Contract sprayers and co-operatives treat small, wet or steep fields where a tractor can't go and where a knapsack puts the worker in the mist. They need a battery-powered multi-rotor spraying drone that one person can carry folded in a pickup, open without tools, fill by hand and fly over the crop. It must hold its height over uneven crops, warn of obstacles ahead and give the pilot a forward view, also at dusk. It stands on stubble, and lives in pesticide mist, dew and dust. Its nozzles must take the standard 110° flat-fan tips in quarter-turn caps that farms already stock.

The maker builds light drones, with moulded plastic and machined metal parts. Assembly is by hand at benches, and there is no metal welding. Tooling for large hollow parts must suit a few hundred pieces a year.

| Need | Target or limit |
|---|---|
| Yearly volume | 500 |
| Liquid | 10 L rated, up to 11.5 kg |
| Take-off mass, full | 34 kg at most |
| Full thrust | at least twice the take-off weight |
| One drive lost, tank full | can still descend under thrust |
| Time in the air, starting full | at least 8 min |
| Spray | 2 L/min over a 4 m swath |
| Span, open, over the rotors | 2.3 m at most |
| Folded, in plan | 1.1 × 1.0 m at most |
| Height, standing | 650 mm at most |
| Clear height under tank and folded arms | at least 60 mm |
| Filler opening | at least 80 mm clear |
| Tank, standing level | drains to its outlet |
| Touchdown, full, on level ground | twice the weight |

**Design reasoning**

**1. What a full tank asks of the rotors**

I aim for 18.5 kg dry with packs. With 11.5 kg of liquid that is 30 kg, or 294 N. I size the drives for 31 kg, so each of six rotors hovers at 31 × 9.81 / 6 = 51 N. The load case for every arm is 120 N, just past the motor's peak. Touchdown at twice the weight is 589 N, or 147 N a leg.

**2. Six rotors, not four or eight**

Four rotors can't stay level after one stops. With six, the one opposite is throttled back, and the other four carry 294 / 4 = 74 N each. Eight rotors of the same 610 mm diameter and spacing would span 2.44 m, over the limit. Six stand at a radius of 702 mm, which leaves 92 mm between neighbouring discs and spans 2 × (702 + 305) = 2,014 mm.

**3. Tank at the bottom, packs on its back**

The tank is 178 mm deep. On top of the canopy it would put 11.5 kg high above the skids, where a slope tips the drone sooner, and spills would run over the electronics. It therefore hangs between the legs, which the height limit leaves long enough for it. The two packs lie on a tray in its back and slide in from the tail.

**4. Arms that fold sideways**

Arms folded straight down would leave the lamp hoods 460 − 374 − 48 = 38 mm above the floor and push the nozzle rods in under the tank. Mine swing 113.5° about an upright pin. Each folded tube snaps into a fork on the next arm, and the pods end up 428 mm from the centre.

At the fold, full thrust gives 120 N × 0.364 m = 44 N m. A plug on the carbon tube lies in a tongue 43 mm long. Each carries half of an M42 × 2 thread and half of a 7° cone, and one hand-turned sleeve wedges them together. The hinge only guides the arm. The tongue sees 25 MPa at the thread's root; its fatigue is to be tested. The price is eight turns on each of six sleeves.

The inner arm is a 6063-T6 octagon, 35 mm across flats. At its outer cradle it sees 120 × 0.554 = 66 N m, under 50 MPa on the wall alone. The outer tube, 30 × 1.5 mm, sees 38 N m where it leaves the plug: 41 MPa.

**5. Holding an arm in a nylon hub**

Each arm lies in the hub under a saddle with four M4 screws, in two rows 36 mm apart. The outer two resist 120 × 590 / 36 = 1,970 N, so about 1 kN each, in brass inserts 12.7 mm long. Nylon creeps under steady screw load, so metal spacers carry most of the preload. Extrusions vary by more than the 0.2 mm squeeze, so the spacers are picked for each arm. That is bench labour I accept.

**6. Motor, bearings and blades**

- Hover needs about 1.3 N m at 4,650 rpm, and 120 N needs 1.3 × 120 / 51 = 3.1 N m by the same ratio. The bought motor is rated 1.6 N m and 3 N m at its peak, so thrust tops out at about 118 N and needs a thrust-stand test.
- There is no gearbox. The shaft runs in two 6900 bearings. Thrust passes from its clip through the lower bearing, a spacer and the upper bearing's outer ring to the carrier's lip.
- The bell is also a fan that draws air through the windings. The speed controller sits on the finned floor of a die-cast pod.
- Blades fold on 10 mm pivots, held at both ends by hub and top plate. I estimate 2.6 kN of pull at 7,000 rpm. The eye has (28 − 12) × 9 mm less its groove, 125 mm²: 21 MPa. The notch at the bore and fatigue must be worked out before a spin test.

**7. Tank and spray line**

The HDPE tank has 2.8 mm walls, and its floor falls to a sump. All 25 screw inserts sit in blind pockets, so no screw pierces the wall. Pockets in the bilges damp the slosh. The filler is 94 mm clear.

Liquid runs through strainer, flow meter and a 5 L/min diaphragm pump to four nozzles, 351 and 702 mm either side of the centre line. A standard 110° size 015 tip in its quarter-turn cap gives 0.59 L/min at 3 bar, so four give 2 L/min at 2.2 bar.

**8. Legs without welding**

Legs and skids are 20 × 1.5 mm 6061-T6 tube in moulded sockets and tees with cross bolts. A leg leans out 145 mm, so 147 N bends it by about 20 N m at its upper bolt hole: some 75 MPa. A skid sees 81 MPa if its foot bears at the very end. The tank hangs from four brackets on the legs by eight screws. Liquid and packs load them with (11.5 + 5.2) × 9.81 / 8 = 20 N each on average, and more at the front, where most of the liquid lies. Touchdown doubles this; the inserts need a pull-out test.

**9. Power, leads and hoses**

- Two 22 Ah six-cell packs in series give 44.4 V. Hover takes 6 × 1.3 N m × 487 rad/s = 3.8 kW at the shafts, or about 100 A at 85 % efficiency.
- Six drives at 57 A make 342 A, so plugs and main fuse are rated 350 A. Every arm and outlet has its own fuse on the power board.
- Arm leads run inside the tubes with 55 mm of slack; the fold takes 45. Hoses hang below in clips, with a loop at each fold.
- Leads enter the hub through tight grommets, and rubber covers shut the arms' inner ends.
- A forward radar, a terrain radar, a camera between two lamps and a satellite antenna on a mast serve the flying needs; radar range and the view at dusk are to be tested.

**Making, at 500 a year**

- Hub, saddles, fold pieces, leg fittings and blades: PA6-GF30, injection moulded, so they have draft. Most close bores are reamed or bored, and the fold's threads are chased on the lathe.
- Tank: rotationally moulded, which suits a large hollow part at this number. Neck and outlet are spin-welded on.
- Pods: A380, die-cast in halves with 2° of draft, then drilled, tapped and powder coated.
- Carrier, shaft and bell: turned. Propeller hub: milled, both pivots in one set-up.
- Inner arms, legs, skids, mast and rods: sawn and anodised.
- Top plate: laser-cut 6061-T6. Deck and tray: routed laminate.
- Antenna clamp and plate: printed nylon, with no tool.
- Bought: motors, controllers, bearings, carbon tubes, pump, meter, nozzles, packs, sensors and fasteners.

**Assembly and service**

1. Set the hub's inserts; fit grommets, camera panel, power board and main fuse.
2. Build both landing-gear halves and screw them to the hub.
3. Dress the tank and hang it from the legs.
4. Build each arm complete, from inner tube to motor.
5. Lay the arms in the hub; fit saddles, picked spacers and top plate.
6. Fit deck, electronics, antenna, rods, nozzles and hoses; close the canopy.
7. Fit propellers, straps and packs.

The power board lifts out through the top plate's opening once the deck is off and the board's leads are freed. The main fuse is changed from outside. Two sealed plugs part the tank's leads. A damaged arm is changed whole, and its spacers are picked again.

**Check against the brief**

- Yearly volume: the processes suit 500; tool cost is to be worked out and bench time tested.
- Liquid: about 10.8 L by estimate; to be tested on the first moulding.
- Take-off mass: 18.5 + 11.5 = 30 kg of 34 by target; to be weighed.
- Thrust: 6 × 118 / 294 = 2.4 times the weight; to be tested on sagging packs, as the motors are then at their peak.
- One drive lost: thrust is enough at 74 N a rotor. That takes about 1.9 N m, above the continuous rating, so the descent must be short. These four balance at equal thrust but can't correct tilt and yaw separately, so the flight controller must let the drone turn; to be tested.
- Time in the air: 80 % of 22 Ah at 100 A gives 10.6 min by estimate; to be tested.
- Spray: flow met by tip rating. The swath depends on downwash; to be tested.
- Span: met, 2,014 mm of 2,300.
- Folded: met, about 0.95 × 0.85 m of 1.1 × 1.0.
- Height: met, 567 mm of 650 at the antenna.
- Clear height: met, about 80 mm under the lowest hose for 60.
- Filler: met, 94 mm for 80.
- Draining: not fully met. When level, a film stays on the nose's flat floor, which needs a fall aft. The tail floor slopes only 3°, so nose-up some liquid stays there.
- Touchdown: tubes met, 81 MPa at most against about 240 at yield; moulded fittings to be drop-tested. A nose-first landing loads the front legs far more and is a weak spot: legs and fittings must be sized for it before release.
- There is no stop button. The pilot disarms by radio, then pulls a battery plug. If the radio fails, nobody can reach that plug safely, so a second cut-off must be added.
- Mist, dew and dust: not shown. The motors breathe outside air, so coated windings and sealed bearings must be specified, then spray-tested.
- Carrying: 18.5 kg, or 13.3 kg without packs; a one-person lift is to be tried.

design.py (build123d, millimetres) builds the pieces and their assembly, and ends with product, the parts list, where each made piece names the folder of its shop programs. Its other words: bodies: what moves as one, the first standing still; joins: how the copies of a body hold; joints: a tree, each at 0 in the pose drawn; stops: copies that meet at the end of a range; cables: drawn only; order: each copy with the way it comes from, and how far; show: about six seconds of the product at work; slings: cloth or cord fast to two bodies; carries: the load of its use; yearly: how many are made in a year; spec: the ratings, loads, sizes and flows of such a product; drives: what moves each axis; tools: tool points with their payload; balances: it walks, flies, swims or balances; tolerances: datums, sizes and fits that matter, by piece. Part 1 of 4:

FILE: design.py
"""CS-Krishi 10 L: a folding six-rotor crop sprayer. The nose points to -y; heights count from the plane of the arms."""
import functools
import math

from build123d import *


# ---------------------------------------------------------------- layout
ARM_Z = 460  # plane of the arms above the floor
ARMS = range(6)
ARM_STEP = 60
ROTOR_R = 702
PROP_ANGLES = (97, 143, 26, 100, 144, 32)
SPRAY_ARMS = (0, 3, 4, 5)
VALVE_ANGLES = (170, 10, 15, 0)  # the way each drip valve points, from +x
DRAFT, FINE_DRAFT, DIE_DRAFT = 1, 0.6, 2
SHUT_OFF = 3  # the lean of a window's edge, where a mould's halves shut on each other
CLEAR = {3: 3.4, 4: 4.5, 5: 5.5}  # clearance holes
PITCH = {3: 0.5, 4: 0.7, 5: 0.8}


def polar(angle, along, across=0):
    c, s = math.cos(math.radians(angle)), math.sin(math.radians(angle))
    return (along * c - across * s, along * s + across * c)


def slope(angle):
    return math.tan(math.radians(angle))


def pair(x, y):
    return [(x, y), (x, -y)]


def four(x, y, about=(0, 0)):
    return [(about[0] + i * x, about[1] + j * y) for i, j in ((1, 1), (-1, 1), (-1, -1), (1, -1))]


def both_sides(half):
    """An outline from the half of it that lies on +y."""
    return [*half, *((p[0], -p[1], *p[2:]) for p in reversed(half) if p[1])]


def all_round(quarter):
    """An outline from the quarter of it that lies on +x, +y."""
    return both_sides([*quarter, *((-p[0], *p[1:]) for p in reversed(quarter) if p[0])])


def rectangle(x0, x1, y0, y1, r=0):
    return [(x0, y0, r), (x1, y0, r), (x1, y1, r), (x0, y1, r)]


def octagon(across, r=0):
    return all_round([(across / 2, across / 2 * slope(22.5), r), (across / 2 * slope(22.5), across / 2, r)])


# ---------------------------------------------------------------- hub and canopy
HUB_R, HUB_WALL = 169, 2.5  # to the arm sockets
HUB_RIM, HUB_KNEE, HUB_FLOOR = 20, -24, -44
HUB_PLAN = all_round([(HUB_R, 26, 5), (139, 55, 5), (*polar(60, HUB_R, -38), 6), (*polar(60, HUB_R, 32), 6)])
HUB_CHAMFERS = [13, 2, 13, 13, 13, 2, 13, 13] * 2  # edge by edge; the floor runs out over the legs
HUB_CORNER, HUB_FILLET, RIB_FILLET, ROOT_FILLET = 3, 1.3, 1, 0.8  # between the walls, round the floor, up the ribs' ends and along their roots
NOSE_Y = polar(60, HUB_R, 32)[1]
SADDLE_X = 130
SADDLE_BOLTS = four(18, 24.5)
SADDLE_CLEAR = 4.8  # ISO 273 coarse, so that all 24 screws find the moulded hub
SADDLE_GAP, POST_D = 1.2, 10.4  # the gap is left open, so that the saddle bears on the stub
SPACER_D, SPACER_PLAY = 6, 0.2  # a metal spacer limits the squeeze and carries the rest of each screw's preload from top plate to insert
SADDLE_SQUEEZE = 0.2  # the screws draw the saddle this far onto its stub before the plate seats on the spacers; drawn before that last turn
SPACER_L = HUB_RIM - SADDLE_SQUEEZE  # picked for each arm in steps of 0.1, to suit its extrusion
INSERT_HOLE, SADDLE_INSERT_L, LEG_INSERT_L = 5.6, 12.7, 8.1  # M4 heat-set inserts, 6.3 over the knurl
PEG_X, PEG_D = -5, 5
CANOPY_SCREW_R, CANOPY_POST_Z = 158, 32
CANOPY_SEATS = (43, 39, 39, 43, 39, 39)
PLATE_T, DECK_T, SEAL_T, SEAL_W, SEAL_SQUEEZE = 2, 1.5, 3, 5, 1
PLATE_TOP = HUB_RIM + PLATE_T
DECK_TOP = PLATE_TOP + DECK_T
HATCH, DECK_ACROSS, DECK_SCREWS = 144, 176, four(57, 57)
CANOPY_RIM, CANOPY_KNEE, CANOPY_WALL = PLATE_TOP + SEAL_T - SEAL_SQUEEZE, 34, 2
# each roof: its half section across the crown, the radius of its arch fore and aft, and half its plan at the knee
WING_ROOF = ([(0, 55), (128, 51), (176, 42)], 650, None)
FLANK_ROOF = ([(0, 79), (66, 72), (140, 50)], 350, [(99, -210), (134, -18), (129, 14), (113, 20), (74, 210)])
SPINE_ROOF = ([(0, 83), (50, 80.2), (100, 72)], 350, [(46, -210), (85, -70), (90, -12), (83, 24), (73, 90), (40, 210)])
CANOPY_BEVEL, CANOPY_CORNER, CANOPY_RIDGE, CANOPY_FEET = 30, 5, 10, (1.5, 1)  # radii: the tiers' corners in plan, the wings' ridges, the feet of flank and spine
SHELL_FILLET = 1  # the inside corners of canopy and camera panel
BOARD, BOARD_CORNER, BOARD_T, BOARD_HOLE, BOARD_Z, BOARD_SCREWS = 124, 42, 2, 3.2, -33, four(44, 44)  # it lifts out through the hatch
PACK_PLUG, MAIN_LEAD_D = (30, 46, 17), 11  # 4 AWG
FUSE, FUSE_Y, FUSE_EARS, FUSE_EAR_T = (66, 30, 26), -20, [(20, 20), (-20, -20)], 3  # screwed under the floor, where it is changed without opening the hub
FUSE_SCREWS = [(x, FUSE_Y - y) for x, y in FUSE_EARS]
ARM_SOCKET_R, XT60_PITCH, XT60_HOLE, LEAD_PADS, LEAD_HOLE = 52, 7.2, 4.5, [(14, 0), (-14, 0)], 7
AUX_SOCKETS, XT30_PITCH, XT30_HOLE = dict(zip(("SENSORS", "AVIONICS", "BACKUP", "PUMP"), four(7, 54))), 5, 1.8
GROMMETS, GROMMET_HOLE, DRAIN_D = four(80, 37), 20, 2.5
# each lead has a tight hole of its own in its grommet: diameter and place
LEFT_LEADS = {"front radar": (4, (-3.8, -2.5)), "terrain radar": (4, (3.8, -2.5)), "left spare": (4.5, (0, 4.5))}
RIGHT_LEADS = {"antenna": (3.5, (4, 3)), "pump": (4, (-3, -4)), "pump signal": (2, (-6, 1)), "meter": (2.5, (4, -4)), "right spare": (4.5, (-1.5, 4.5))}
PANEL_W, PANEL_LOW, PANEL_HIGH, PANEL_DEEP, PANEL_WALL = 102, -20, 37, 22.5, 2
PANEL_BACK_T, PANEL_DRAINS, PANEL_HOLE, PANEL_LEAD_D = 1.5, (-35, 35), 10, 3
EYE_Z, LAMP_X, LAMP_D, LENS_D = 22, 34, 17, 14
PANEL_SCREWS, PANEL_LEAD = [(22, -8), (-22, -8)], (0, 2)
STATUS_Z = 7  # the lamp on the tail
CONTROLLER_PORT = 32  # the floor of the flight controller's sockets

# ---------------------------------------------------------------- arms and folds; x counts from the fold's face
STUB, STUB_WALL, STUB_CORNER, STUB_FROM, STUB_TO = 35, 1.5, 4, 100, 319
STUB_RIB_W, STUB_RIB_T = 6, 4.5  # for the screws
STUB_PLAY = 0.4  # in the socket's seat, for an extrusion that is up to 0.3 large
ARM_LEADS, STUB_SEAL_T = [(4.5, (3.9, -2)), (4.5, (-3.9, -2)), (3, (0, 4.5))], 3  # a self-adhesive rubber cover shuts each stub round its leads
COLLAR_D, COLLAR_L, COLLAR_RIBS = 52, 13, 44
FOLD_X, FOLD_RANGE = 338, 113.5  # folded, the tube lies in the next arm's clip, and the pod's neck stops on that arm's tongue
SOCKET_L, SOCKET_ACROSS, SOCKET_SCREWS_X = 71, 41, (-60, -30)
STUB_END = STUB_TO - FOLD_X
EAR_IN, EAR_OUT = 18.2, 21.8
PIN, PIN_D, PIN_L, PIN_END, KNUCKLE_D, KNUCKLE_PLAY = (-10, -25), 5, 45, 7, 13, 0.1
SOCKET_RIBS_X = (-18.2, -22.2)
SOCKET_END_T = 2.4  # the wall round the cable bore
SOCKET_FILLET, POCKET_FILLET = 1, 0.6  # at the roots of ribs and face plate, and on the floors of the ears' pockets
WAVE_GAP = 0.7  # the fitted height of the wave springs that give blades and clips their drag
# The lock is a lap joint. The plug lies in the socket's long tongue, and each carries half of the thread and half of the cone, so that the sleeve ties
# them together and wedges them at both ends. At full thrust 44 N m bend the tongue by 25 MPa at the thread's root; the hinge only guides the arm.
THREAD_D, THREAD_PITCH, THREAD_PLAY, THREAD_CORE, THREAD_FROM, THREAD_TO = 42, 2, 0.3, 39.9, 9, 22  # M42 x 2
CONE_D, CONE_FROM, CONE_L, CONE_ANGLE = 39, 31, 42.7, 7
LAP_LIP, LAP_GAP, LAP_PLAY, LAP_COLLAR_D = 4, 0.3, 0.2, 43.6  # the tongue's lips reach past the axis; the gap lets the sleeve close the halves
PLUG_D, PLUG_L, PLUG_WEB, CABLE_BORE = 33.4, 50, 5.5, 26
SLEEVE_X = PLUG_WEB + 1.2  # it is home when it has hidden the thread and closed up to the collar
SLEEVE_D, SLEEVE_L, SLEEVE_RIBS, SLEEVE_RIB_L, SLEEVE_NOSE = 46.4, 50, 36, 30, (37.6, 3.5)
SLEEVE_TRAVEL = 38  # eight turns, and then it slides clear of the tongue
RING_CORD, RING_SQUEEZE, RING_ROOM, RING_LAND = 2.5, 0.3, 1.5, 4.5  # greased with silicone, it seals the sleeve and brakes its last turn and a half
CLIP_PIN, CLIP_SEAT, CLIP_L, CLIP_T, CLIP_KNUCKLE_D = (-8, 34), 50, 71, 9, 10
CLIP_CAUGHT, CLIP_BARB = -30 - FOLD_RANGE, 0.55
CLIP_RANGE = (CLIP_CAUGHT, 7)  # swung out, it stops on the socket's face plate, square to the tube that it takes
TUBE_D, TUBE_WALL, TUBE_FROM, TUBE_TO = 30, 1.5, FOLD_X + 2.5, ROTOR_R - 38
KEY_D, KEY_L, PLUG_KEY_X, POD_KEY_X = 4, 6, 27, -56  # a dowel in the plug and two pegs in the pod keep the tube, and set the rotor upright
STUB_CLIP_X, TUBE_CLIP_X, HOSE_CLIP_W, HOSE_D = 227, 499, 8, 8
HOSE_CLIP_SCREW, HOSE_CLIP_EYE = 4.6, 12  # below the tube
HOSE_CLIP_EAR, HOSE_CLIP_BOSS = 2.7, 7.3  # from the slit to the screw's head, and to the end of its boss
MAST_X, MAST_D, MAST_WALL, MAST_FOOT, MAST_TOP, MAST_CLAMP_W, MAST_SCREW_Y = 256, 12, 1, 20.5, 89, 17, -25
ANTENNA_D, ANTENNA_H, MAST_PLATE_T = 66, 15, 3

# ---------------------------------------------------------------- pods, motors and propellers; x counts from the rotor's axis
POD_D, POD_WALL, POD_TOP, POD_BOTTOM, POD_TAPER = 74, 2.5, 15, -16, 10
POD_DECK, FIN_Z, FIN_COUNT = 12, -24, 30
NECK_X, NECK_W, NECK_H, NECK_SEAM_X, NECK_RIBS_X = -81, 19, 18, -45, (-41.5, -37.5, -33.5)
POD_GAP, POD_SLIT_TO = 0.3, -36  # only the neck is slit; round the motor the halves meet, on sealant, and pass its heat to the fins
PHASE_HOLES, POD_DRAIN = [(-26, y) for y in (-4.5, 0, 4.5)], (-28, 0)  # the phase leads are sealed in their holes
TUBE_END = TUBE_TO - ROTOR_R
CLAMP_SCREWS, CLAMP_EAR = [*pair(-75, 19.6), *pair(-67.5, 19.6)], 4.3
POD_SCREWS, POD_POST_D = pair(27, 13.5), 7  # these screws close the halves first; then the neck is drawn onto the tube
HOOD = both_sides([(20, 24), (43, 21, 3), (48.5, 0, 60)])
HOOD_TOP, HOOD_BOTTOM, LAMP_W, LAMP_X0 = 10, -13, 33.5, 35
MOUNT_SCREWS = four(11.5, 11.5)
CARRIER_Z, CARRIER_D, CARRIER_FLANGE, CARRIER_TOP = 14, 42, 6, 41.5
MOTOR_SCREWS = [polar(45 + 90 * k, 17.5) for k in range(4)]
BEARING_D, BEARING_W, SHAFT_D, LIP_D = 22, 6, 10, 19  # 6900
UPPER_BEARING_Z = 34
STATOR_D, STATOR_H, STATOR_BORE, STATOR_Z, SLOTS, POLES = 62, 15, 28, 21, 24, 28
MOTOR_D, RING_BORE, RING_Z, BELL_Z, BELL_TOP = 70, 66.8, 17, 40, 47
BELL_WEB, BELL_SKIRT, BELL_HUB_D, BELL_RECESS_D, BELL_GROOVE = 42.5, 37.5, 13, 32, (43, 45, 7.5)
# The bell is a fan: air comes in under the magnet ring, rises through the windings, and leaves between the vanes by the slot under the lid.
VANES, VANE_T, FAN_FROM, FAN_TO, FAN_CORNER = 8, 3.5, 18, 30.6, 3.5
SHAFT_END, SHAFT_PRESS, SPIGOT_D, SPIGOT_H, GROOVE_D, GROOVE_W = 10.5, 0.04, 12, 1.5, 8, 1.05
SHIM_D, SHIM_T = 13, 0.3  # chosen at assembly to leave 0.05 of end float
GROOVE_TOP = CARRIER_Z - SHIM_T
PROP_SCREWS, BLADE_X = four(6, 9.5), 25
PROP_FLANGE, PROP_PAD, PROP_PAD_D, PROP_EAR_R, PROP_POST_D = 4, 6, 18, 4.5, 9
PIVOT_D, PIVOT_FILLET, PIVOT_PILOT, PIVOT_PLAY = 10, 1, 2, 0.05  # each pivot's end sits in the plate, which ties the two: they work in double shear
PIVOT_POSITION = 0.03  # both pivots, and both of their seats, are finished by one cutter in one set-up
WASHER_T, ROOT_T, ROOT_D, BUSH_D, PROP_PLATE_T = 0.8, 9, 28, 12, 4  # the root carries 2.6 kN at 7000 rpm: 21 MPa across its eye
ROOT_GROOVE_D, ROOT_GROOVE_W, ROOT_GROOVE_DEEP = 20, 3.2, 3  # cores the eye from below
PROP_HUB_H = PROP_PAD + WAVE_GAP + 2 * WASHER_T + ROOT_T
BLADE_Z = BELL_TOP + PROP_HUB_H - WASHER_T - ROOT_T / 2
# 24 x 8 inch: distance from the bolt, leading edge, trailing edge, thickness, thickness of the edges, angle
BLADE = [(0, 11, -11, 6, 5, 0), (9, 11.5, -12.5, 6, 4.6, 2), (19, 12, -19, 5.7, 2.8, 10), (30, 13.3, -25, 5, 1.4, 16),
         (45, 15, -29.5, 4.4, 1, 18), (63, 16.5, -31, 4.1, 1, 18), (85, 17, -29, 3.9, 1, 16), (110, 17, -25, 3.6, 1, 13.5),
         (140, 16, -20.5, 3.3, 1, 11.5), (171, 14.5, -17, 3, 1, 10), (200, 13, -14.5, 2.7, 1, 9), (230, 11.5, -13, 2.4, 1, 8),
         (255, 9.5, -12, 2.1, 1, 7.5), (271, 7.5, -11, 1.8, 1, 7), (280, 3.5, -8, 1.4, 1, 7)]
BLADE_RANGE = (-115, 138)  # toward the trailing and the leading edge
ROD_D, ROD_WALL, ROD_END, MOUNT_T, MOUNT_L, ROD_BOLT_Z, ROD_HOLE_Z = 14, 1, -192, 3.5, 52, -34, -88
TAIL_HOSE_D, ROD_HOLE_D, ROD_HOLE_SLANT = 6, 7, 48  # a thin hose runs from a union into the rod, aslant
UNION_L, UNION_GAP = 38, 36  # its length, and how far it hangs from the rod
NOZZLE_TOP, VALVE_Z, NOZZLE_CAP_Z, NOZZLE_TIP_Z = -172, -211, -232, -253
NOZZLE_SCREW, NOZZLE_EAR, PUSH_IN = (-11, -178), 3.5, 13  # its clamp; the depth of a push-in hose socket

# ---------------------------------------------------------------- landing gear; a leg's z runs up it from the skid
LEG_D, LEG_WALL, LEG_LEAN, LEG_Y = 20, 1.5, 20, 65
TRACK, SKID_L, FOOT_D, FOOT_L, FOOT_END = 516, 540, 34, 66, 7
STRETCH = 0.8  # rubber feet and collars are moulded so much smaller than their tubes
SKID_Z = FOOT_D / 2 - ARM_Z
FITTING_D, FITTING_FLAT = 26.4, 13.6
TEE_W, TEE_H, TEE_FLOOR, TEE_BOLT = 40, 46, 13, 32
LEG_SOCKET_L, LEG_FLANGE_T, LEG_BOLT = 42, 3.5, -28
BRACKET_SPAN, BRACKET_T, BRACKET_SLIT, BRACKET_EAR, BRACKET_SCREWS = (-9, 26), 3.5, 1.6, 4.8, [(16.5, 4), (16.5, 19)]


def up_leg(z):
    """How far up a leg the height z lies."""
    return (z - SKID_Z) / math.cos(math.radians(LEG_LEAN))


def leg_x(z):
    return TRACK / 2 - (z - SKID_Z) * slope(LEG_LEAN)


LEG_SCREWS = four(8.5, 18.5, about=(-3, 0))  # from where the leg meets the hub's floor

# ---------------------------------------------------------------- tank
TANK_WALL, TANK_EDGE, TANK_CREASE = 2.8, 7, 2
TANK_TOP, TRAY_BED, LEDGE_Z, TANK_BOTTOM, CHIN_Z = -155, -190, -229, -298, -211
CREASE_Z, WAIST_Z = CHIN_Z + TANK_EDGE, -240
FILLER, FILLER_TILT, FILLER_HOLE = (0, -232, -168), 10, 99.4
# each facet: a point on it and the way it faces; its mirror image is a facet too
TOP = ((0, 0, TANK_TOP), (0, 0, 1))
FOREDECK = (FILLER, (0, -slope(FILLER_TILT), 1))
SUMP_Z, SUMP_Y, SUMP_SIDE, TAIL_Y, KEEL_Y = -333, (-85, -35), 30, 165, -166  # the floor falls to a sump from all sides
TAIL_FLOOR = ((0, TAIL_Y, TANK_BOTTOM), (0, slope(3), -1))
AFT_FLOOR = ((0, SUMP_Y[1], SUMP_Z), (0, slope(15.5), -1))
FORE_FLOOR = ((0, KEEL_Y, TANK_BOTTOM), (0, (TANK_BOTTOM - SUMP_Z) / (KEEL_Y - SUMP_Y[0]), -1))
BILGE = ((60, 0, TANK_BOTTOM), (0.3, 0, -1))
TAIL = ((0, TAIL_Y, WAIST_Z), (0, 1, -0.05))
BROW, JOWL = (141, -190, CREASE_Z), (71, 0, CREASE_Z)
TANK_BODY = [TOP, FOREDECK, TAIL_FLOOR, FORE_FLOOR, BILGE, TAIL, (TAIL[0], (0, 1, 0.05)), ((167, 0, WAIST_Z), (1, 0, -0.12)),
             ((167, 102, WAIST_Z), (0.62, 1, 0.12)), ((167, 102, WAIST_Z), (0.62, 1, -0.12)), ((167, -104, WAIST_Z), (1, -0.3, -0.12)),
             (BROW, (0.44, -1, 0.8)), (BROW, (0.44, -1, -0.75))]
TANK_NOSE = [TOP, FOREDECK, ((0, 0, CHIN_Z), (0, 0, -1)), (JOWL, (1, 0, 0.04)), ((0, -300, CREASE_Z), (0, -1, 0.1)),
             ((71, -288, CREASE_Z), (1, -1, 0.7)), ((0, -140, 0), (0, 1, 0))]
TANK_KEEL = [FORE_FLOOR, BILGE, ((0, 0, -195), (0, 0, 1)), ((62, 0, CHIN_Z), (1, 0, -0.05)), ((0, -240, CHIN_Z), (0, -1, -0.85)), ((0, -100, 0), (0, 1, 0))]
TANK_SUMP = [((0, 0, SUMP_Z), (0, 0, -1)), AFT_FLOOR, FORE_FLOOR, ((SUMP_SIDE, 0, SUMP_Z), (1, 0, -0.6)), ((0, 0, -280), (0, 0, 1)), ((0, 120, 0), (0, 1, 0)), ((0, -155, 0), (0, -1, 0))]
BED = ((0, 0, TRAY_BED), (0, 0, -1))
BAY_SIDE = ((92, 0, TRAY_BED), (1, 0, -0.1))
BATTERY_BAY = [BED, BAY_SIDE, ((0, -124, TRAY_BED), (0, -1, -0.15))]
AFTERDECK = [BED, ((0, -25, TRAY_BED), (0, -1, -1))]
STRAP_Y, CHANNEL_W, CHANNEL_Z = (-62, 62), 28, TRAY_BED - 5  # the straps run under the tray in channels, which a gutter drains
CHANNELS = [[((0, 0, CHANNEL_Z), (0, 0, -1)), *(((0, y + s * CHANNEL_W / 2, CHANNEL_Z), (0, s, -1.5)) for s in (1, -1)), ((0, 0, TRAY_BED), (0, 0, 1)), *end] for y, end in zip(STRAP_Y, ([BAY_SIDE], []))]
GUTTER = [((0, 0, CHANNEL_Z), (0, 0, -1)), ((6, 0, CHANNEL_Z), (1, 0, -1.5)), ((0, 0, TRAY_BED), (0, 0, 1)), ((0, STRAP_Y[0], 0), (0, -1, 0)), ((0, STRAP_Y[1], 0), (0, 1, 0))]
BAFFLE_X, BAFFLE_Y, BAFFLE_Z = (82, 120), (-72, 72), -248  # pockets in the bilges, open below, that damp the slosh
BAFFLES = [[((0, 0, BAFFLE_Z), (0, 0, 1)), *(((x, 0, BAFFLE_Z), (s, 0, 0.1)) for x, s in zip(BAFFLE_X, (-1, 1))), *(((0, y + s * 6, BAFFLE_Z), (0, s, 0.1)) for s in (1, -1))] for y in BAFFLE_Y]
LEDGE = [((0, 0, LEDGE_Z), (0, 0, -1)), ((143, 0, LEDGE_Z), (-1, 0, -0.17))]
NUT_D, NUT_L, NUT_THREAD = 8, 11, 9  # M4 inserts, melted flush into blind pockets, so that no screw pierces the wall
TANK_SCREW_X, TANK_SCREW_Y = 152, 17
BRACKET_Z = LEDGE_Z
TRAY_W, TRAY_Y, TRAY_TAB, TRAY_T, TRAY_SCREWS = 180, (-119, 102), 150, 3, [(55, -111), (-55, -111), (0, 132)]
TRAY_Z, TRAY_SINK = TRAY_BED, 9  # the screws are countersunk, so that the packs slide over them
PACK, PACK_Y, STRAP_W, STRAP_T = (86, 204, 62), 0, 20, 1.4  # the packs, strapped in
NECK_THREAD, NECK_PITCH, NECK_PLAY, NECK_WALL, FILLER_H, FILLER_BORE = 110, 3, 0.7, 4.2, 20, 94
NECK_R = (NECK_THREAD - NECK_PLAY) / 2
FILLER_RING, FILLER_FLANGE = 132, 3
CAP_D, CAP_FROM, CAP_WALL, CAP_LOBES, CAP_BOSS_D = 118, 9, 3, 12, 18
CAP_FLAT, CAP_BOSS_H, VENT_D, VENT_HOLE = 18, 2.6, 23, 9
CAP_CORE, CAP_RELIEF = 106.8, 3.5  # the core of the thread, and the relief behind it
GASKET_D, GASKET_W, GASKET_T, GASKET_SQUEEZE = CAP_CORE + 0.4, 4.2, 3, 0.5
CAP_CEILING = FILLER_H + GASKET_T - GASKET_SQUEEZE
CAP_THREAD_TO = CAP_CEILING - 1.5 * NECK_PITCH
CAP_TOP = CAP_CEILING + CAP_WALL
CAP_CROWN = CAP_TOP + 9
TETHER_W, TETHER_T, TETHER_BEND, TETHER_PIN, TETHER_EYE_D, LUG_T = 14, 2, 7, (-66, 8), 34, 3
RING_BOLT, RING_SLIT = (63, 7), 1.6  # clamps the tether's ring behind the cap
OUTLET, OUTLET_HOLE = (0, sum(SUMP_Y) / 2, SUMP_Z), 24
PUMP_AT, PUMP_SCREWS, PUMP_AXIS, PUMP_PORT, FOOT_PLATE_T = (112, 0), four(32, 22), 31, (42, 48), 3
METER_Y, METER_SCREWS, METER_PORT, METER_ELBOW = 18, [(22, 0), (-22, 0)], 30, 25
HOSE_DROP, SUCTION_D, TEE_SEAT = 22, 12, 8
RADAR, RADAR_SCREWS = (84, 74, 15), four(36.5, 30)
SHELF_T, SHELF_R, SHELF_TAB, SHELF_SCREW, SHELF_DROP = 2, 2, (48, 32), (15, 27), 42  # the tab's screws: across, and from the back of the plate
SHELF_Y = -278
TANK_PLUG_D, TANK_PLUG_L = 20, 48  # the leads to pump, meter and radars part here, and the tank comes off with them
TAIL_SHELF_Z = -282  # the terrain radar
CLINCH_HOLE = 4.2
SPARE_NUTS = four(39, 26, about=(0, -233))  # on the tank's tail


# ---------------------------------------------------------------- features
def outline(corners, inset=0, round_to=0):
    """A closed wire through corners (x, y) or (x, y, radius), moved in by inset: one size, or one for each edge. round_to gives all corners that radius."""
    n, points = len(corners), [Vector(c[0], c[1]) for c in corners]
    insets = inset if isinstance(inset, list) else [inset] * n
    hand = math.copysign(1, sum(points[k - 1].cross(points[k]).Z for k in range(n)))
    ways = [(points[(k + 1) % n] - points[k]).normalized() for k in range(n)]
    bends = []
    for k in range(n):
        a, b, da, db = ways[k - 1], ways[k], insets[k - 1], insets[k]
        sine = a.cross(b).Z
        corner = points[k] + (b * da - a * db) * (hand / sine)
        radius = corners[k][2] if len(corners[k]) > 2 else 0
        if not (radius or round_to):
            bends.append((corner,))
            continue
        radius = round_to or max(radius - min(da, db) * hand * math.copysign(1, sine), 0.5)
        half = math.acos(a.dot(b)) / 2
        run = radius * math.tan(half)
        bends.append((corner - a * run, corner + (b - a).normalized() * (radius / math.cos(half) - radius), corner + b * run))
    edges = []
    for bend, following in zip(bends, bends[1:] + bends[:1]):
        edges += [Edge.make_three_point_arc(*bend)] if len(bend) == 3 else []
        edges += [Edge.make_line(bend[-1], following[0])] if (bend[-1] - following[0]).length > 1e-6 else []
    return Wire(edges)


def ruled(corners, levels, on=Plane.XY, round_to=0):
    """A solid through one outline at several (height, inset) levels."""
    if len(levels) == 2 and levels[0][1] == levels[1][1]:
        return Solid.extrude(Face(on.offset(levels[0][0]) * outline(corners, levels[0][1])), on.z_dir * (levels[1][0] - levels[0][0]))
    return Solid.make_loft([on.offset(z) * outline(corners, inset, round_to) for z, inset in levels], ruled=True)


def prism(corners, z0, z1, draft=0, on=Plane.XY, inset=0):
    """An outline extruded from z0 to z1, narrowing by draft on its way."""
    return ruled(corners, [(z0, inset), (z1, inset + abs(z1 - z0) * slope(draft))], on)


def lathed(profile, on=Plane.XY, angle=360):
    """A profile of (radius, height) revolved about the plane's normal."""
    return Solid.revolve(Face(on.location * (Plane.XZ * outline(profile))), angle, Axis(on.origin, on.z_dir))


def peg(d, z0, z1, spot=(0, 0), draft=0, on=Plane.XY):
    base = Plane(on.from_local_coords((*spot, z0)), on.x_dir, on.z_dir * math.copysign(1, z1 - z0))
    length = abs(z1 - z0)
    return Solid.make_cone(d / 2, d / 2 - length * slope(draft), length, base) if draft else Solid.make_cylinder(d / 2, length, base)


def pad(corners, z0, z1, draft=0, on=Plane.XY, inset=0, mode=Mode.ADD):
    add(prism(corners, z0, z1, draft, on, inset), mode=mode)


def pocket(corners, z0, z1, draft=0, on=Plane.XY, inset=0):
    pad(corners, z0, z1, draft, on, inset, Mode.SUBTRACT)


def pad_both(corners, half, draft=FINE_DRAFT, on=Plane.XY, mode=Mode.ADD):
    """Extruded both ways from a parting line."""
    add(ruled(corners, [(-half, half * slope(draft)), (0, 0), (half, half * slope(draft))], on), mode=mode)


def boss(d, z0, z1, spots=((0, 0),), draft=0, on=Plane.XY, mode=Mode.ADD):
    add([peg(d, z0, z1, spot, draft, on) for spot in spots], mode=mode)


def bore(d, z0, z1, spots=((0, 0),), draft=0, on=Plane.XY):
    boss(d, z0, z1, spots, draft, on, Mode.SUBTRACT)


def turned(profile, on=Plane.XY, angle=360, mode=Mode.ADD):
    add(lathed(profile, on, angle), mode=mode)


def around(solid, angles, mode=Mode.ADD):
    add([solid.rotate(Axis.Z, a) for a in angles], mode=mode)


def creases(solid, least=5, side=0):
    """The edges where two faces meet at an angle: all of them, the outside corners (side 1) or the inside corners (side -1)."""
    normals = {}
    for face in solid.faces():
        for edge in face.edges().filter_by(lambda e: e.length > 0.001):
            normals.setdefault(edge, []).append(face.normal_at(edge.position_at(0.5)))
    return ShapeList(edge for edge, both in normals.items() if both[0].get_angle(both[-1]) > least and side * both[0].cross(both[-1]).dot(edge.tangent_at(0.5)) >= 0)


def above(edges, z):
    return [edge for edge in edges if edge.position_at(0.5).Z > z + 0.01]


def evenly(count, first=0):
    return [first + 360 * k / count for k in range(count)]


def hole(at, along, d, depth, tap=None, **more):
    """A hole that is drilled in a jig. Tapped: d is the thread, tap its depth."""
    at, along = [round(v, 3) for v in at], [round(v, 5) for v in Vector(along).normalized()]
    return dict(at=at, along=along, d=d - PITCH[d] if tap else d, depth=depth, **(dict(tap=d, tap_depth=tap) if tap else {}), **more)


def drill(holes):
    """Cuts such holes, with the drill's point."""
    cuts = []
    for h in holes:
        r, deep, thread = h.get("ream", h["d"]) / 2, h["depth"], h.get("tap_depth", 0)
        mouth = [(h["tap"] / 2, 0), (h["tap"] / 2, thread), (r, thread)] if thread else [(r, 0)]
        cuts.append(lathed([(0, 0), *mouth, (r, deep), (0, deep + r * slope(31))], Plane(h["at"], z_dir=h["along"])))
    add(cuts, mode=Mode.SUBTRACT)


def slot(a, b, width):
    """The outline of a slot between two centres."""
    a, b = Vector(a), Vector(b)
    along = (b - a).normalized() * (width / 2)
    across = Vector(-along.Y, along.X)
    return [(p.X, p.Y, width / 2) for p in (a - along - across, b + along - across, b + along + across, a - along + across)]


def rib(a, b, width):
    """The outline of a rib from one point to another."""
    a, b = Vector(a), Vector(b)
    across = (b - a).normalized().cross(Vector(0, 0, width / 2))
    return [(p.X, p.Y) for p in (a - across, b - across, b + across, a + across)]


def plate(rim, thickness, holes=(), windows=()):
    """A flat piece: holes are (diameter, centre), windows are outlines."""
    with BuildPart() as p:
        pad(rim, 0, thickness)
        add([*(peg(d, 0, thickness, at) for d, at in holes), *(prism(w, 0, thickness) for w in windows)], mode=Mode.SUBTRACT)
    return p.part


def tube(d, wall, z0, z1, holes=()):
    with BuildPart() as p:
        with BuildSketch(Plane.XY.offset(z0)):
            Circle(d / 2)
            Circle(d / 2 - wall, mode=Mode.SUBTRACT)
        extrude(amount=z1 - z0)
        if holes:
            drill(holes)
    return p.part


def turned_part(profile):
    with BuildPart() as p:
        turned(profile)
    return p.part


def cross_hole(at, along, d, across):
    """Through a tube or a fitting, whose middle is at."""
    return hole(Vector(at) - Vector(along) * (across / 2 + 1), along, d, across + 2)


SIDE = Plane.YZ  # y across and z up, extruded along x
FRONT = Plane.XZ  # x across and z up, extruded along -y


# ================================================================ hub
def leg_screws():
    return [(side * (leg_x(HUB_FLOOR) + x), side * (y + dy)) for side in (1, -1) for y in (LEG_Y, -LEG_Y) for x, dy in LEG_SCREWS]


def saddle_bolts():
    return [polar(ARM_STEP * k, SADDLE_X + x, y) for k in ARMS for x, y in SADDLE_BOLTS]


def leg_ribs():
    """The ends of the ribs that tie each leg's four bosses to each other, to the cradles on both sides and to the wall."""
    outer_rear, inner_rear, inner_front, outer_front = leg_screws()[:4]
    x, y = SADDLE_BOLTS[1]
    ties = [(inner_front, inner_rear), (outer_front, outer_rear), (inner_rear, outer_rear), (inner_front, (HUB_R - 16, inner_front[1])),
            (outer_front, (SADDLE_X + x, y)), (inner_rear, polar(ARM_STEP, SADDLE_X + x, -y))]
    return [ends for a, b in ties for ends in zip(four(*a), four(*b))]


def hub_face(side):
    """The outside of the nose (-1) or tail (1) wall, which leans by its draft; its y is the height."""
    return Plane((0, side * (NOSE_Y - HUB_RIM * slope(DRAFT)), 0), (-side, 0, 0), (0, side, -slope(DRAFT)))


def hub_body(inset, top, corner=0):
    lean = (HUB_RIM - HUB_KNEE) * slope(DRAFT)
    levels = [(top, inset), (HUB_KNEE + inset / 3, inset + lean), (HUB_FLOOR + inset, [c + lean + inset / 2 + inset / 2 * (c < 5) for c in HUB_CHAMFERS])]
    return ruled(HUB_PLAN, levels, round_to=corner)


def hub_holes():
    nose, tail = hub_face(-1), hub_face(1)
    spots = [*((nose, s, CLEAR[3]) for s in PANEL_SCREWS), (nose, PANEL_LEAD, PANEL_HOLE), (tail, (0, STATUS_Z), 6)]
    return [hole(face.from_local_coords((*s, 1)), -face.z_dir, d, HUB_WALL + 2) for face, s, d in spots]


def arm_notch():
    """The stub's bed, open to the top."""
    half, flat = STUB / 2, STUB / 2 * slope(22.5)
    opening = notch_half(HUB_RIM + 1)
    return prism([(flat, -half), (half, -flat), (opening, HUB_RIM + 1), (-opening, HUB_RIM + 1), (-half, -flat), (-flat, -half)], STUB_FROM, HUB_R + 5, on=SIDE)


def notch_half(z):
    """Half the notch's width at the height z."""
    return STUB / 2 + (z + STUB / 2 * slope(22.5)) * slope(SHUT_OFF)


def hub_room():
    """The room inside, less the posts, cradles and ribs that stand in it; every corner that carries load is rounded."""
    arms, inner_floor = [ARM_STEP * k for k in ARMS], HUB_FLOOR + HUB_WALL
    with BuildPart() as ribs:
        boss(POST_D, 0, HUB_FLOOR, saddle_bolts(), -FINE_DRAFT)
        for x, y in SADDLE_BOLTS[:2]:  # the cradles
            around(prism(rectangle(SADDLE_X + x - 0.9, SADDLE_X + x + 0.9, -y, y), -1, HUB_FLOOR, -FINE_DRAFT), arms)
        spine = rectangle(HATCH / 2 + 18, SADDLE_X + SADDLE_BOLTS[0][0], -0.9, 0.9)
        around(prism(spine, -STUB / 2 - 4, HUB_FLOOR, -FINE_DRAFT), arms)
        for x, y in pair(*SADDLE_BOLTS[0]):  # side ribs close each cradle to a box
            around(prism(rectangle(SADDLE_X - x, SADDLE_X + x, y - 0.9, y + 0.9), -3, HUB_FLOOR, -FINE_DRAFT), arms)
        add([prism(rib(a, b, 2), HUB_FLOOR + 10, HUB_FLOOR, -FINE_DRAFT) for a, b in leg_ribs()])
        boss(POST_D, HUB_FLOOR + 11.5, HUB_FLOOR, leg_screws(), -DRAFT)
        fillet([edge for edge in creases(ribs.part, side=-1) if abs(edge.tangent_at(0.5).Z) > 0.9], RIB_FILLET)
        boss(7.5, BOARD_Z, HUB_FLOOR, BOARD_SCREWS, -DRAFT)
        boss(8, HUB_FLOOR + 8.5, HUB_FLOOR, FUSE_SCREWS, -DRAFT)
        boss(2 * HUB_R + 20, HUB_FLOOR, inner_floor)
        fillet(creases(ribs.part, side=-1).group_by(Axis.Z)[0], ROOT_FILLET)
    with BuildPart() as p:
        add(hub_body(HUB_WALL, HUB_RIM + 1, HUB_CORNER))
        fillet(p.edges().group_by(Axis.Z)[0], HUB_FILLET)
        add(ribs.part, mode=Mode.SUBTRACT)
    return p.part


def make_hub(drilled=True):
    boss_top, arms, inner_floor = 0, [ARM_STEP * k for k in ARMS], HUB_FLOOR + HUB_WALL
    with BuildPart() as p:
        add(hub_body(0, HUB_RIM))
        # ribbed band under the nose, the tail and the four slanting arms
        for reach, count, angles in ((NOSE_Y, 14, (90, 270)), (HUB_R, 7, (60, 120, 240, 300))):
            band = [rectangle(reach - 14, reach - 1.3, y - 1.3, y + 1.3) for y in (7 * (k - (count - 1) / 2) for k in range(count))]
            around(Compound([prism(corners, HUB_KNEE + 0.5, HUB_FLOOR + 3, DRAFT) for corners in band]), angles)
        fillet(creases(p.part, 45, side=-1), ROOT_FILLET)
        add(hub_room(), mode=Mode.SUBTRACT)
        with BuildPart(mode=Mode.SUBTRACT):
            around(arm_notch(), arms)
            boss(INSERT_HOLE, boss_top, boss_top - SADDLE_INSERT_L - 1.5, saddle_bolts())
            boss(6.6, HUB_FLOOR, boss_top - SADDLE_INSERT_L - 3.5, saddle_bolts(), FINE_DRAFT)  # cores the posts from below
            boss(INSERT_HOLE, HUB_FLOOR, HUB_FLOOR + LEG_INSERT_L + 1.4, leg_screws())
            boss(4, BOARD_Z, inner_floor, BOARD_SCREWS)  # M3 inserts
            boss(4, HUB_FLOOR, HUB_FLOOR + 7, FUSE_SCREWS)
            boss(GROMMET_HOLE, HUB_FLOOR, inner_floor, GROMMETS)
            boss(DRAIN_D, HUB_FLOOR, inner_floor)  # lets dew out
        if drilled:
            drill(hub_holes())
    return p.part


def make_saddle():
    tab = notch_half(STUB / 2) - 0.2
    under, low, end, post = STUB / 2, SADDLE_GAP, HUB_R - SADDLE_X - 0.3, [(CANOPY_SCREW_R - SADDLE_X, 0)]
    with BuildPart() as p:
        boss(POST_D, under, low, SADDLE_BOLTS, FINE_DRAFT)
        for x, y in SADDLE_BOLTS[:2]:
            pad(rectangle(x - 1.2, x + 1.2, -y, y), under, low + 1, DRAFT)
        add(ruled(rectangle(end - HUB_WALL, end, -tab, tab), [(under, 0), (8.5, [(under - 8.5) * slope(a) for a in (SHUT_OFF, DRAFT)] * 2)]))  # closes the hub's notch
        pocket(octagon(STUB), -30, 50, on=SIDE)
        pad(both_sides([(-24, 30.5, 5), (25, 30.5, 4), (end - 4, tab), (end, tab)]), under, HUB_RIM)
        boss(PEG_D - 0.2, under, under - 3, [(PEG_X, 0)])
        boss(8, HUB_RIM, CANOPY_POST_Z, post, DRAFT)
        bore(4, CANOPY_POST_Z, CANOPY_POST_Z - 6, post)  # M3 insert
        bore(CLEAR[3], CANOPY_POST_Z, HUB_RIM, post, FINE_DRAFT)
        bore(SPACER_D + SPACER_PLAY, HUB_RIM, 0, SADDLE_BOLTS, -FINE_DRAFT)
    return p.part


def canopy_screws():
    return [polar(ARM_STEP * k, CANOPY_SCREW_R) for k in ARMS]


def top_plate_shape():
    return HUB_PLAN, PLATE_T, [*((SADDLE_CLEAR, s) for s in saddle_bolts()), *((8.5, s) for s in canopy_screws())], [octagon(HATCH, 12)]


def top_plate_holes():
    return [hole((*s, PLATE_T), (0, 0, -1), CLINCH_HOLE, PLATE_T + 1) for s in DECK_SCREWS]


def make_top_plate():
    with BuildPart() as p:
        add(plate(*top_plate_shape()))
        drill(top_plate_holes())
    return p.part


def deck_shape():
    ways = [slot((x, -26), (x, 26), 9) for x in (-34, 34)] + [slot((-16, y), (16, y), 9) for y in (-47, 47)]
    return octagon(DECK_ACROSS, 12), DECK_T, [(CLEAR[3], s) for s in DECK_SCREWS], ways


def make_deck():
    return plate(*deck_shape())


def make_canopy_seal():
    with BuildPart() as p:
        pad(HUB_PLAN, 0, SEAL_T)
        pocket(HUB_PLAN, 0, SEAL_T, inset=SEAL_W)
    return p.part


def roof(section, arch, plan, inset):
    """One tier of the canopy: its section swept on an arch, inside bevelled sides."""
    (_, crown), (x1, z1), (x2, z2) = section
    axis, foot = Axis((0, 0, crown - arch), (1, 0, 0)), crown - arch + 100
    top = [(-x2, 0, z2 - inset), (-x1, 0, z1 - inset), (0, 0, crown - inset), (x1, 0, z1 - inset), (x2, 0, z2 - inset)]
    ridge = [Edge.make_three_point_arc(top[0], top[2], top[4])] if plan else [Edge.make_line(a, b) for a, b in zip(top, top[1:])]
    rest = [top[4], (x2, 0, foot), (-x2, 0, foot), top[0]]
    face = Face(Wire([*ridge, *(Edge.make_line(a, b) for a, b in zip(rest, rest[1:]))]))
    with BuildPart() as p:
        add(Solid.revolve(face.rotate(axis, -45), 90, axis))
        if plan:
            sides, low = [*plan, *((-x, y) for x, y in reversed(plan))], CANOPY_RIM - 4
            levels = [(z, inset / math.cos(math.radians(CANOPY_BEVEL)) + (z - CANOPY_KNEE) * slope(CANOPY_BEVEL)) for z in (low, crown + 1)]
            add(ruled(sides, levels, round_to=CANOPY_CORNER), mode=Mode.INTERSECT)
            fillet(above(creases(p.part, 10), low), SHELL_FILLET + CANOPY_WALL - inset)
        else:
            fillet(creases(p.part, 2) - creases(p.part, 15), CANOPY_RIDGE - inset)
    return p.part


@functools.cache
def canopy_body(inset):
    """The canopy's outside, or with inset what lies so far under it."""
    low, knee = CANOPY_RIM - inset, CANOPY_KNEE - inset / 4
    skirt = lambda z: inset + (z - CANOPY_RIM) * slope(3)
    bevel = lambda z: inset + (CANOPY_KNEE - CANOPY_RIM) * slope(3) + (z - knee) * slope(CANOPY_BEVEL)
    with BuildPart() as p:
        add(roof(*WING_ROOF, inset))
        for tier, foot in zip((FLANK_ROOF, SPINE_ROOF), CANOPY_FEET):
            add(roof(*tier, inset))
            fillet(creases(p.part, 8, side=-1), foot + inset / 2)
        if inset:  # the shoulder is rounded inside
            add(ruled(HUB_PLAN, [(z, bevel(z)) for z in (low - 2, 86)], round_to=CANOPY_CORNER - 1), mode=Mode.INTERSECT)
            fillet(above(creases(p.part, 15), low - 2), SHELL_FILLET)
            add(ruled(HUB_PLAN, [(z, skirt(z)) for z in (low, 86)]), mode=Mode.INTERSECT)
        else:
            add(ruled(HUB_PLAN, [(low, skirt(low)), (knee, skirt(knee)), (86, bevel(86))]), mode=Mode.INTERSECT)
    return p.part


def make_canopy():
    with BuildPart() as p:
        add(canopy_body(0))
        with BuildPart(mode=Mode.SUBTRACT):
            add(canopy_body(CANOPY_WALL))
            bore(8.6, CANOPY_POST_Z, 55, canopy_screws(), -DRAFT)
        for spot, seat in zip(canopy_screws(), CANOPY_SEATS):
            bore(6.2, seat, 55, [spot], -DRAFT)
        bore(CLEAR[3], CANOPY_POST_Z, 55, canopy_screws(), -FINE_DRAFT)
    return p.part


def panel_body(inset):
    """The camera panel lies on its back; y is the height."""
    w = PANEL_W / 2
    side = [(PANEL_LOW - 1, -5), (PANEL_LOW - 1, PANEL_DEEP - 8), (6, PANEL_DEEP), (PANEL_HIGH + 12, PANEL_DEEP), (PANEL_HIGH + 12, -5)]
    brow = [(30, -5), (30, PANEL_DEEP - 3), (PANEL_HIGH - 1, PANEL_DEEP - 3), (PANEL_HIGH + 7, 11), (PANEL_HIGH + 8, -5)]
    with BuildPart() as p:
        pad([(-w, PANEL_LOW, 4), (w, PANEL_LOW, 4), (w, PANEL_HIGH, 11), (-w, PANEL_HIGH, 11)], -inset, PANEL_DEEP + 1, 2, inset=inset)
        with BuildPart():  # the brow over the camera
            pad([(-34, 28), (34, 28), (21, PANEL_HIGH + 9), (-21, PANEL_HIGH + 9)], -inset, PANEL_DEEP, 2, inset=inset)
            pad(brow, -w, w, on=SIDE, inset=inset, mode=Mode.INTERSECT)
        pad(side, -w - 1, w + 1, on=SIDE, inset=inset, mode=Mode.INTERSECT)
    return p.part


def panel_drains():
    return [prism(rectangle(x - 2, x + 2, PANEL_LOW - 1, PANEL_LOW + PANEL_WALL + 1), 0, 1.5) for x in PANEL_DRAINS]


def make_camera_panel():
    with BuildPart() as p:
        add(panel_body(0))
        with BuildPart(mode=Mode.SUBTRACT) as room:
            add(panel_body(PANEL_WALL))
            fillet(above(creases(room.part, 10, side=1) - creases(room.part, 30), 0), 5 * SHELL_FILLET)
            fillet(above(creases(room.part, 40, side=1), 0), SHELL_FILLET)
            bore(6.4, 0, PANEL_DEEP, PANEL_SCREWS, -DRAFT)
            fillet([edge for edge in above(creases(room.part, 40, side=1), 0) if edge.is_closed], SHELL_FILLET)
        bezel = slot((-LAMP_X, EYE_Z), (LAMP_X, EYE_Z), 26)
        pad(bezel, PANEL_DEEP, PANEL_DEEP + 1.5)
        pocket(bezel, PANEL_DEEP, PANEL_DEEP + 1.5, inset=1.6)
        bore(LAMP_D + 0.1, PANEL_DEEP - PANEL_WALL, PANEL_DEEP, [(-LAMP_X, EYE_Z), (LAMP_X, EYE_Z)])
        bore(LENS_D + 0.1, PANEL_DEEP - PANEL_WALL, PANEL_DEEP, [(0, EYE_Z - 2)])
        bore(2.5, 0, 15, PANEL_SCREWS, FINE_DRAFT)
        add(panel_drains(), mode=Mode.SUBTRACT)
    return p.part


def panel_back_shape():
    side = [(PANEL_W / 2, PANEL_LOW, 4), (PANEL_W / 2, PANEL_HIGH, 11), (27.5, PANEL_HIGH), (22, PANEL_HIGH + 7.7)]
    return [*side, *((-x, *rest) for x, *rest in reversed(side))], PANEL_BACK_T, [*((CLEAR[3], s) for s in PANEL_SCREWS), (PANEL_HOLE, PANEL_LEAD)]


def make_panel_back():  # it shuts the panel against what runs off the canopy
    return plate(*panel_back_shape())

def make_power_board():
    arms = [polar(ARM_STEP * k, *pin) for k in ARMS for pin in pair(ARM_SOCKET_R, XT60_PITCH / 2)]
    outlets = [(x + side * XT30_PITCH / 2, y) for x, y in AUX_SOCKETS.values() for side in (1, -1)]
    holes = [(d, s) for d, spots in ((BOARD_HOLE, BOARD_SCREWS), (LEAD_HOLE, LEAD_PADS), (XT60_HOLE, arms), (XT30_HOLE, outlets)) for s in spots]
    return plate(rectangle(-BOARD / 2, BOARD / 2, -BOARD / 2, BOARD / 2, BOARD_CORNER), BOARD_T, holes)


# ================================================================ arms
def socket_screw_ways():
    return [(x, way) for x in SOCKET_SCREWS_X for way in (Vector(0, 0, 1), Vector(0, 1, 0), Vector(0, 0, -1), Vector(0, -1, 0))]


def stub_holes():
    tapped = [hole(Vector(FOLD_X + x - STUB_FROM, 0, 0) + way * (STUB / 2), -way, 3, STUB_RIB_T + 3, tap=STUB_RIB_T + 1.5) for x, way in socket_screw_ways()]
    return [hole((SADDLE_X + PEG_X - STUB_FROM, 0, STUB / 2), (0, 0, -1), PEG_D, STUB_RIB_T + 1), *tapped]


def stub_inside():
    inside, crest, w, r = STUB / 2 - STUB_WALL, STUB / 2 - STUB_RIB_T, STUB_RIB_W / 2, STUB_CORNER - STUB_WALL
    eighth = [(crest, w, 0.6), (inside, w, 0.6), (inside, inside * slope(22.5), r)]
    return all_round([*eighth, *((y, x, radius) for x, y, radius in reversed(eighth))])


def make_stub():
    with BuildPart() as p:
        pad(octagon(STUB, STUB_CORNER), 0, STUB_TO - STUB_FROM, on=SIDE)
        pocket(stub_inside(), 0, STUB_TO - STUB_FROM, on=SIDE)
        drill(stub_holes())
    return p.part


def make_stub_seal():
    return plate(octagon(STUB, STUB_CORNER), STUB_SEAL_T, ARM_LEADS)


def make_collar():
    r = COLLAR_D / 2
    with BuildPart() as p:
        turned([(0, 0), (r - 1, 0), (r - 1.2, COLLAR_L - 2.5), (r - 3, COLLAR_L - 2), (r - 3.4, COLLAR_L), (0, COLLAR_L)])
        around(prism(rectangle(r - 2, r, -1, 1), 0, COLLAR_L - 3, DRAFT), evenly(COLLAR_RIBS))
        pocket(octagon(STUB - STRETCH, STUB_CORNER), 0, COLLAR_L)
    return p.part


def socket_holes():
    screws = [hole(Vector(x, 0, 0) + way * (SOCKET_ACROSS / 2 + 1), -way, CLEAR[3], 5.5) for x, way in socket_screw_ways() if way.Z]
    clip_pin = [hole((*CLIP_PIN, side * (EAR_OUT + 1)), (0, 0, -side), 3.1, depth) for side, depth in ((1, EAR_OUT + 5), (-1, 7))]
    return [*screws, hole((*PIN, EAR_OUT + 1), (0, 0, -1), PIN_D - 0.2, 2 * EAR_OUT + 4, ream=PIN_D + 0.05), *clip_pin]


def socket_bore(back=0):
    """The room for the stub, and the cable way behind it."""
    mouth = (SOCKET_L + STUB_END + back) * slope(FINE_DRAFT)
    seat = ruled(octagon(STUB + STUB_PLAY, STUB_CORNER), [(-SOCKET_L - back, -mouth), (STUB_END, 0)], SIDE)
    way = prism(octagon(STUB - 2.4, STUB_CORNER), STUB_END, -SOCKET_END_T, DRAFT, SIDE)
    return seat.fuse(way.fillet(SOCKET_FILLET, way.edges().group_by(Axis.X)[-1]), peg(CABLE_BORE, -SOCKET_END_T, 0.5, on=SIDE))


def yoke_pockets():
    return [[(-4, -15, 1), (-4, -3, 1), (-16, -15, 1)], [(-7, -2, 1), (-17.5, -2, 1), (-17, -12, 1)], rectangle(-13.5, -4, 3, 13, 1), rectangle(-12.5, -4, 15.5, 27, 1),
            rectangle(-21.5, -18, -29, -16, 1)]


def cone(x):
    """The locking cone's radius at x."""
    return CONE_D / 2 - (x - CONE_FROM) * slope(CONE_ANGLE)


def lap_profile():
    """The outside that tongue and plug share: collar, rounded relief, thread, land and cone."""
    collar, crest, land = LAP_COLLAR_D / 2, (THREAD_D - THREAD_PLAY) / 2, CONE_D / 2
    relief = [(collar, PLUG_WEB - 2), (land, PLUG_WEB - 0.4, 1.5), (land, THREAD_FROM - 0.8, 1.5), (crest, THREAD_FROM + 0.5)]
    return [*relief, (crest, THREAD_TO - 1.3), (land, THREAD_TO), (land, CONE_FROM), (cone(CONE_L), CONE_L)]


def clip_stop(x):
    """The height y of the swung-out clip's face, at x."""
    angle = CLIP_CAUGHT + 180
    return CLIP_PIN[1] + (x - CLIP_PIN[0]) * slope(angle) - CLIP_T / 2 / math.cos(math.radians(angle))


def make_fold_socket(drilled=True):
    half, flat, lean = SOCKET_ACROSS / 2, SOCKET_ACROSS / 2 * slope(22.5), slope(FINE_DRAFT)
    (px, py), (cx, cy), inside = PIN, CLIP_PIN, (PLUG_D + LAP_PLAY) / 2
    back, stop = SOCKET_RIBS_X[-1] - 1.3, cx + CLIP_KNUCKLE_D / 2 + 0.3
    yoke = [(0, 0), (-17 * lean, -17), (px + 7.3, py), (px + 7.2, py - 7.3, 7), (back + 0.2, py - 7.3, 3), (back - 0.15, 0), (-15.5, 18), (cx - 6, cy + 6, 5.8), (-(cy + 6) * lean, cy + 6, 6)]
    ribs = [prism(rectangle(x - 0.95, x + 0.95, -EAR_IN - 1, EAR_IN + 1), 7, 29, FINE_DRAFT, FRONT) for x in SOCKET_RIBS_X]  # a grid behind the knuckle
    with BuildPart() as p:
        pad(all_round([(half, flat, 8), (flat, half - 0.15, 8), (0, half)]), -SOCKET_L, 0, on=SIDE)
        add(ribs)
        fillet(creases(p.part, 60, side=-1).filter_by_position(Axis.Z, -EAR_IN, EAR_IN), SOCKET_FILLET)
        with BuildPart() as ears:  # for the fold's pin and the clip's, joined by the face plate
            pad(yoke, -EAR_OUT - 0.5, EAR_OUT + 0.5)
            pad_both(rectangle(-40, 10, -EAR_OUT - 0.4, EAR_OUT + 0.4), 45, on=FRONT, mode=Mode.INTERSECT)
            pocket(rectangle(-40, -3.2, -EAR_IN + 0.3, EAR_IN - 0.3, SOCKET_FILLET), 0, 45, -FINE_DRAFT, FRONT)
            pocket(rectangle(-9, 5, -EAR_IN + 0.15, EAR_IN - 0.15), 17, 45, -FINE_DRAFT, FRONT)
            for low, high in ((2, EAR_IN - 0.3), (0.3 - EAR_IN, -2)):
                pocket(rectangle(-40, -3.2, low, high, SOCKET_FILLET), 0, -45, -FINE_DRAFT, FRONT)
                pocket(rectangle(-9, 5, low - 0.2, high + 0.2), -26, -45, -FINE_DRAFT, FRONT)
            add(ribs)
            fillet(creases(ears.part, side=-1).filter_by_position(Axis.X, SOCKET_RIBS_X[1], SOCKET_RIBS_X[0] + 1.5).filter_by(lambda e: e.length > 10), SOCKET_FILLET)
        pad([(stop - 0.1, 25), (1, 25), (1, clip_stop(1)), (stop, clip_stop(stop))], -EAR_IN - 1, EAR_IN + 1)  # the clip's stop
        pad(rectangle(*sorted(SOCKET_RIBS_X), -1, 1), half - 1, 28.5, FINE_DRAFT, FRONT)
        pad_both(rectangle(-SOCKET_L, 0, -30, 30), 45, on=FRONT, mode=Mode.INTERSECT)
        with BuildPart():  # the tongue
            turned([(0, -1), (LAP_COLLAR_D / 2, -1), *lap_profile(), (0, CONE_L)], SIDE)
            pocket(rectangle(-5, PLUG_L, -30, -LAP_LIP), -30, 30)
            bore(2 * inside, -1, PLUG_L, on=SIDE)
            pocket([(0, -inside), (0, inside), (-2 * LAP_LIP, inside + 0.15), (-2 * LAP_LIP, -inside - 0.15)], -1, PLUG_L, on=SIDE)
        boss(10, half - 2, half + 1, [(sum(SOCKET_SCREWS_X) / 2, 0)], 10)
        add(socket_bore(), mode=Mode.SUBTRACT)
        bore(KNUCKLE_D + 0.8, -EAR_IN, EAR_IN, [PIN])
        for side in (1, -1):
            for corners in yoke_pockets():
                sunk = prism(corners, side * (EAR_OUT + 1), side * (EAR_OUT - 1))
                add(sunk.fillet(POCKET_FILLET, sunk.edges().group_by(Axis.Z)[0 if side > 0 else -1]), mode=Mode.SUBTRACT)
            bore(CLEAR[3], side * (half + 1), side * (half - 5), [(x, 0) for x in SOCKET_SCREWS_X], on=FRONT)
        if drilled:
            drill(socket_holes())
    return p.part


def plug_holes():
    key = hole((PLUG_KEY_X, -CONE_D / 2, 0), (0, 1, 0), KEY_D - 0.2, KEY_L + 2, ream=KEY_D)
    return [hole((*PIN, EAR_IN), (0, 0, -1), PIN_D - 0.1, 2 * EAR_IN + 2, ream=PIN_D + 0.05), key]


def plug_bore(bored=True):
    """The tube's seat; it is moulded smaller, with draft, and bored parallel."""
    seat, r = TUBE_FROM - FOLD_X, TUBE_D / 2 + 0.05
    wall = [(r, seat), (r, PLUG_L - 0.5), (r + 0.5, PLUG_L)] if bored else [(r - (PLUG_L - seat) * slope(FINE_DRAFT), seat), (r, PLUG_L)]
    return lathed([(0, -1), (CABLE_BORE / 2, -1), (CABLE_BORE / 2, seat), *wall, (0, PLUG_L)], SIDE)


def make_fold_plug(drilled=True):
    (px, py), high, r, parting = PIN, EAR_IN - 1 - KNUCKLE_PLAY, PLUG_D / 2, -LAP_LIP - LAP_GAP
    with BuildPart() as p:
        turned([(0, 0), (r, 0), (r, PLUG_L - 0.4), (r - 0.4, PLUG_L), (0, PLUG_L)], SIDE)
        pad(rectangle(0, CONE_L - 0.2, parting - 1, 0), -r, r)  # the flats between the tongue's lips
        with BuildPart():  # its half of the thread and the cone, on the pin's side
            turned([(0, 0), (LAP_COLLAR_D / 2, 0), *lap_profile(), (0, CONE_L + 0.2)], SIDE)
            pad_both(rectangle(-5, PLUG_L, -30, parting + r * slope(FINE_DRAFT)), 30, mode=Mode.INTERSECT)
        pad_both(rectangle(0, PLUG_L + 5, -30, 30), 30, mode=Mode.INTERSECT)
        for end in (high, -high):
            boss(KNUCKLE_D, 0, end, [PIN], FINE_DRAFT)
        pad_both([(px + 4, py - 1.5), (PLUG_WEB, py - 1.5, 8), (PLUG_WEB, -9), (0.2, -9), (0.2, py + 4, 1.2), (px + 4, py + 4)], high - 0.5)
        add(plug_bore(drilled), mode=Mode.SUBTRACT)
        if drilled:
            drill(plug_holes())
        else:
            for end in (high, -high):
                bore(PIN_D - 0.3, end, 0, [PIN], FINE_DRAFT)
    return p.part


SLEEVE_THREAD = (0, THREAD_TO + THREAD_PITCH - SLEEVE_X)


def make_lock_sleeve(threaded=True):
    r, core, lip, seal = SLEEVE_D / 2, THREAD_CORE / 2, PLUG_L + RING_CORD + RING_ROOM - SLEEVE_X, TUBE_D / 2 + RING_CORD - RING_SQUEEZE
    (start, end), (nose_d, nose_l), bore_at = SLEEVE_THREAD, SLEEVE_NOSE, lambda x: (cone(x) + 0.01, x - SLEEVE_X)
    thread = [(core, end), (THREAD_D / 2, end), (THREAD_D / 2, start)] if threaded else [(core, end), (core + 0.17, start + 1), (THREAD_D / 2, start)]
    outside = [(r + 0.45, 0), (r - 0.1, SLEEVE_RIB_L + 3), (20.3, SLEEVE_RIB_L + 11), (20.2, SLEEVE_L - nose_l, 1), (nose_d / 2 + 0.05, SLEEVE_L - nose_l), (nose_d / 2, SLEEVE_L, 1)]
    with BuildPart() as p:
        turned([*outside, (TUBE_D / 2 + 0.4, SLEEVE_L), (TUBE_D / 2 + 0.4, lip), (seal - 0.03, lip), (seal + 0.03, lip - RING_LAND), bore_at(CONE_L + 2), bore_at(CONE_FROM - 3), *thread])
        around(prism(rectangle(r - 1, r + 1.4, -1.25, 1.25), 0, SLEEVE_RIB_L, FINE_DRAFT), evenly(SLEEVE_RIBS))
    return p.part
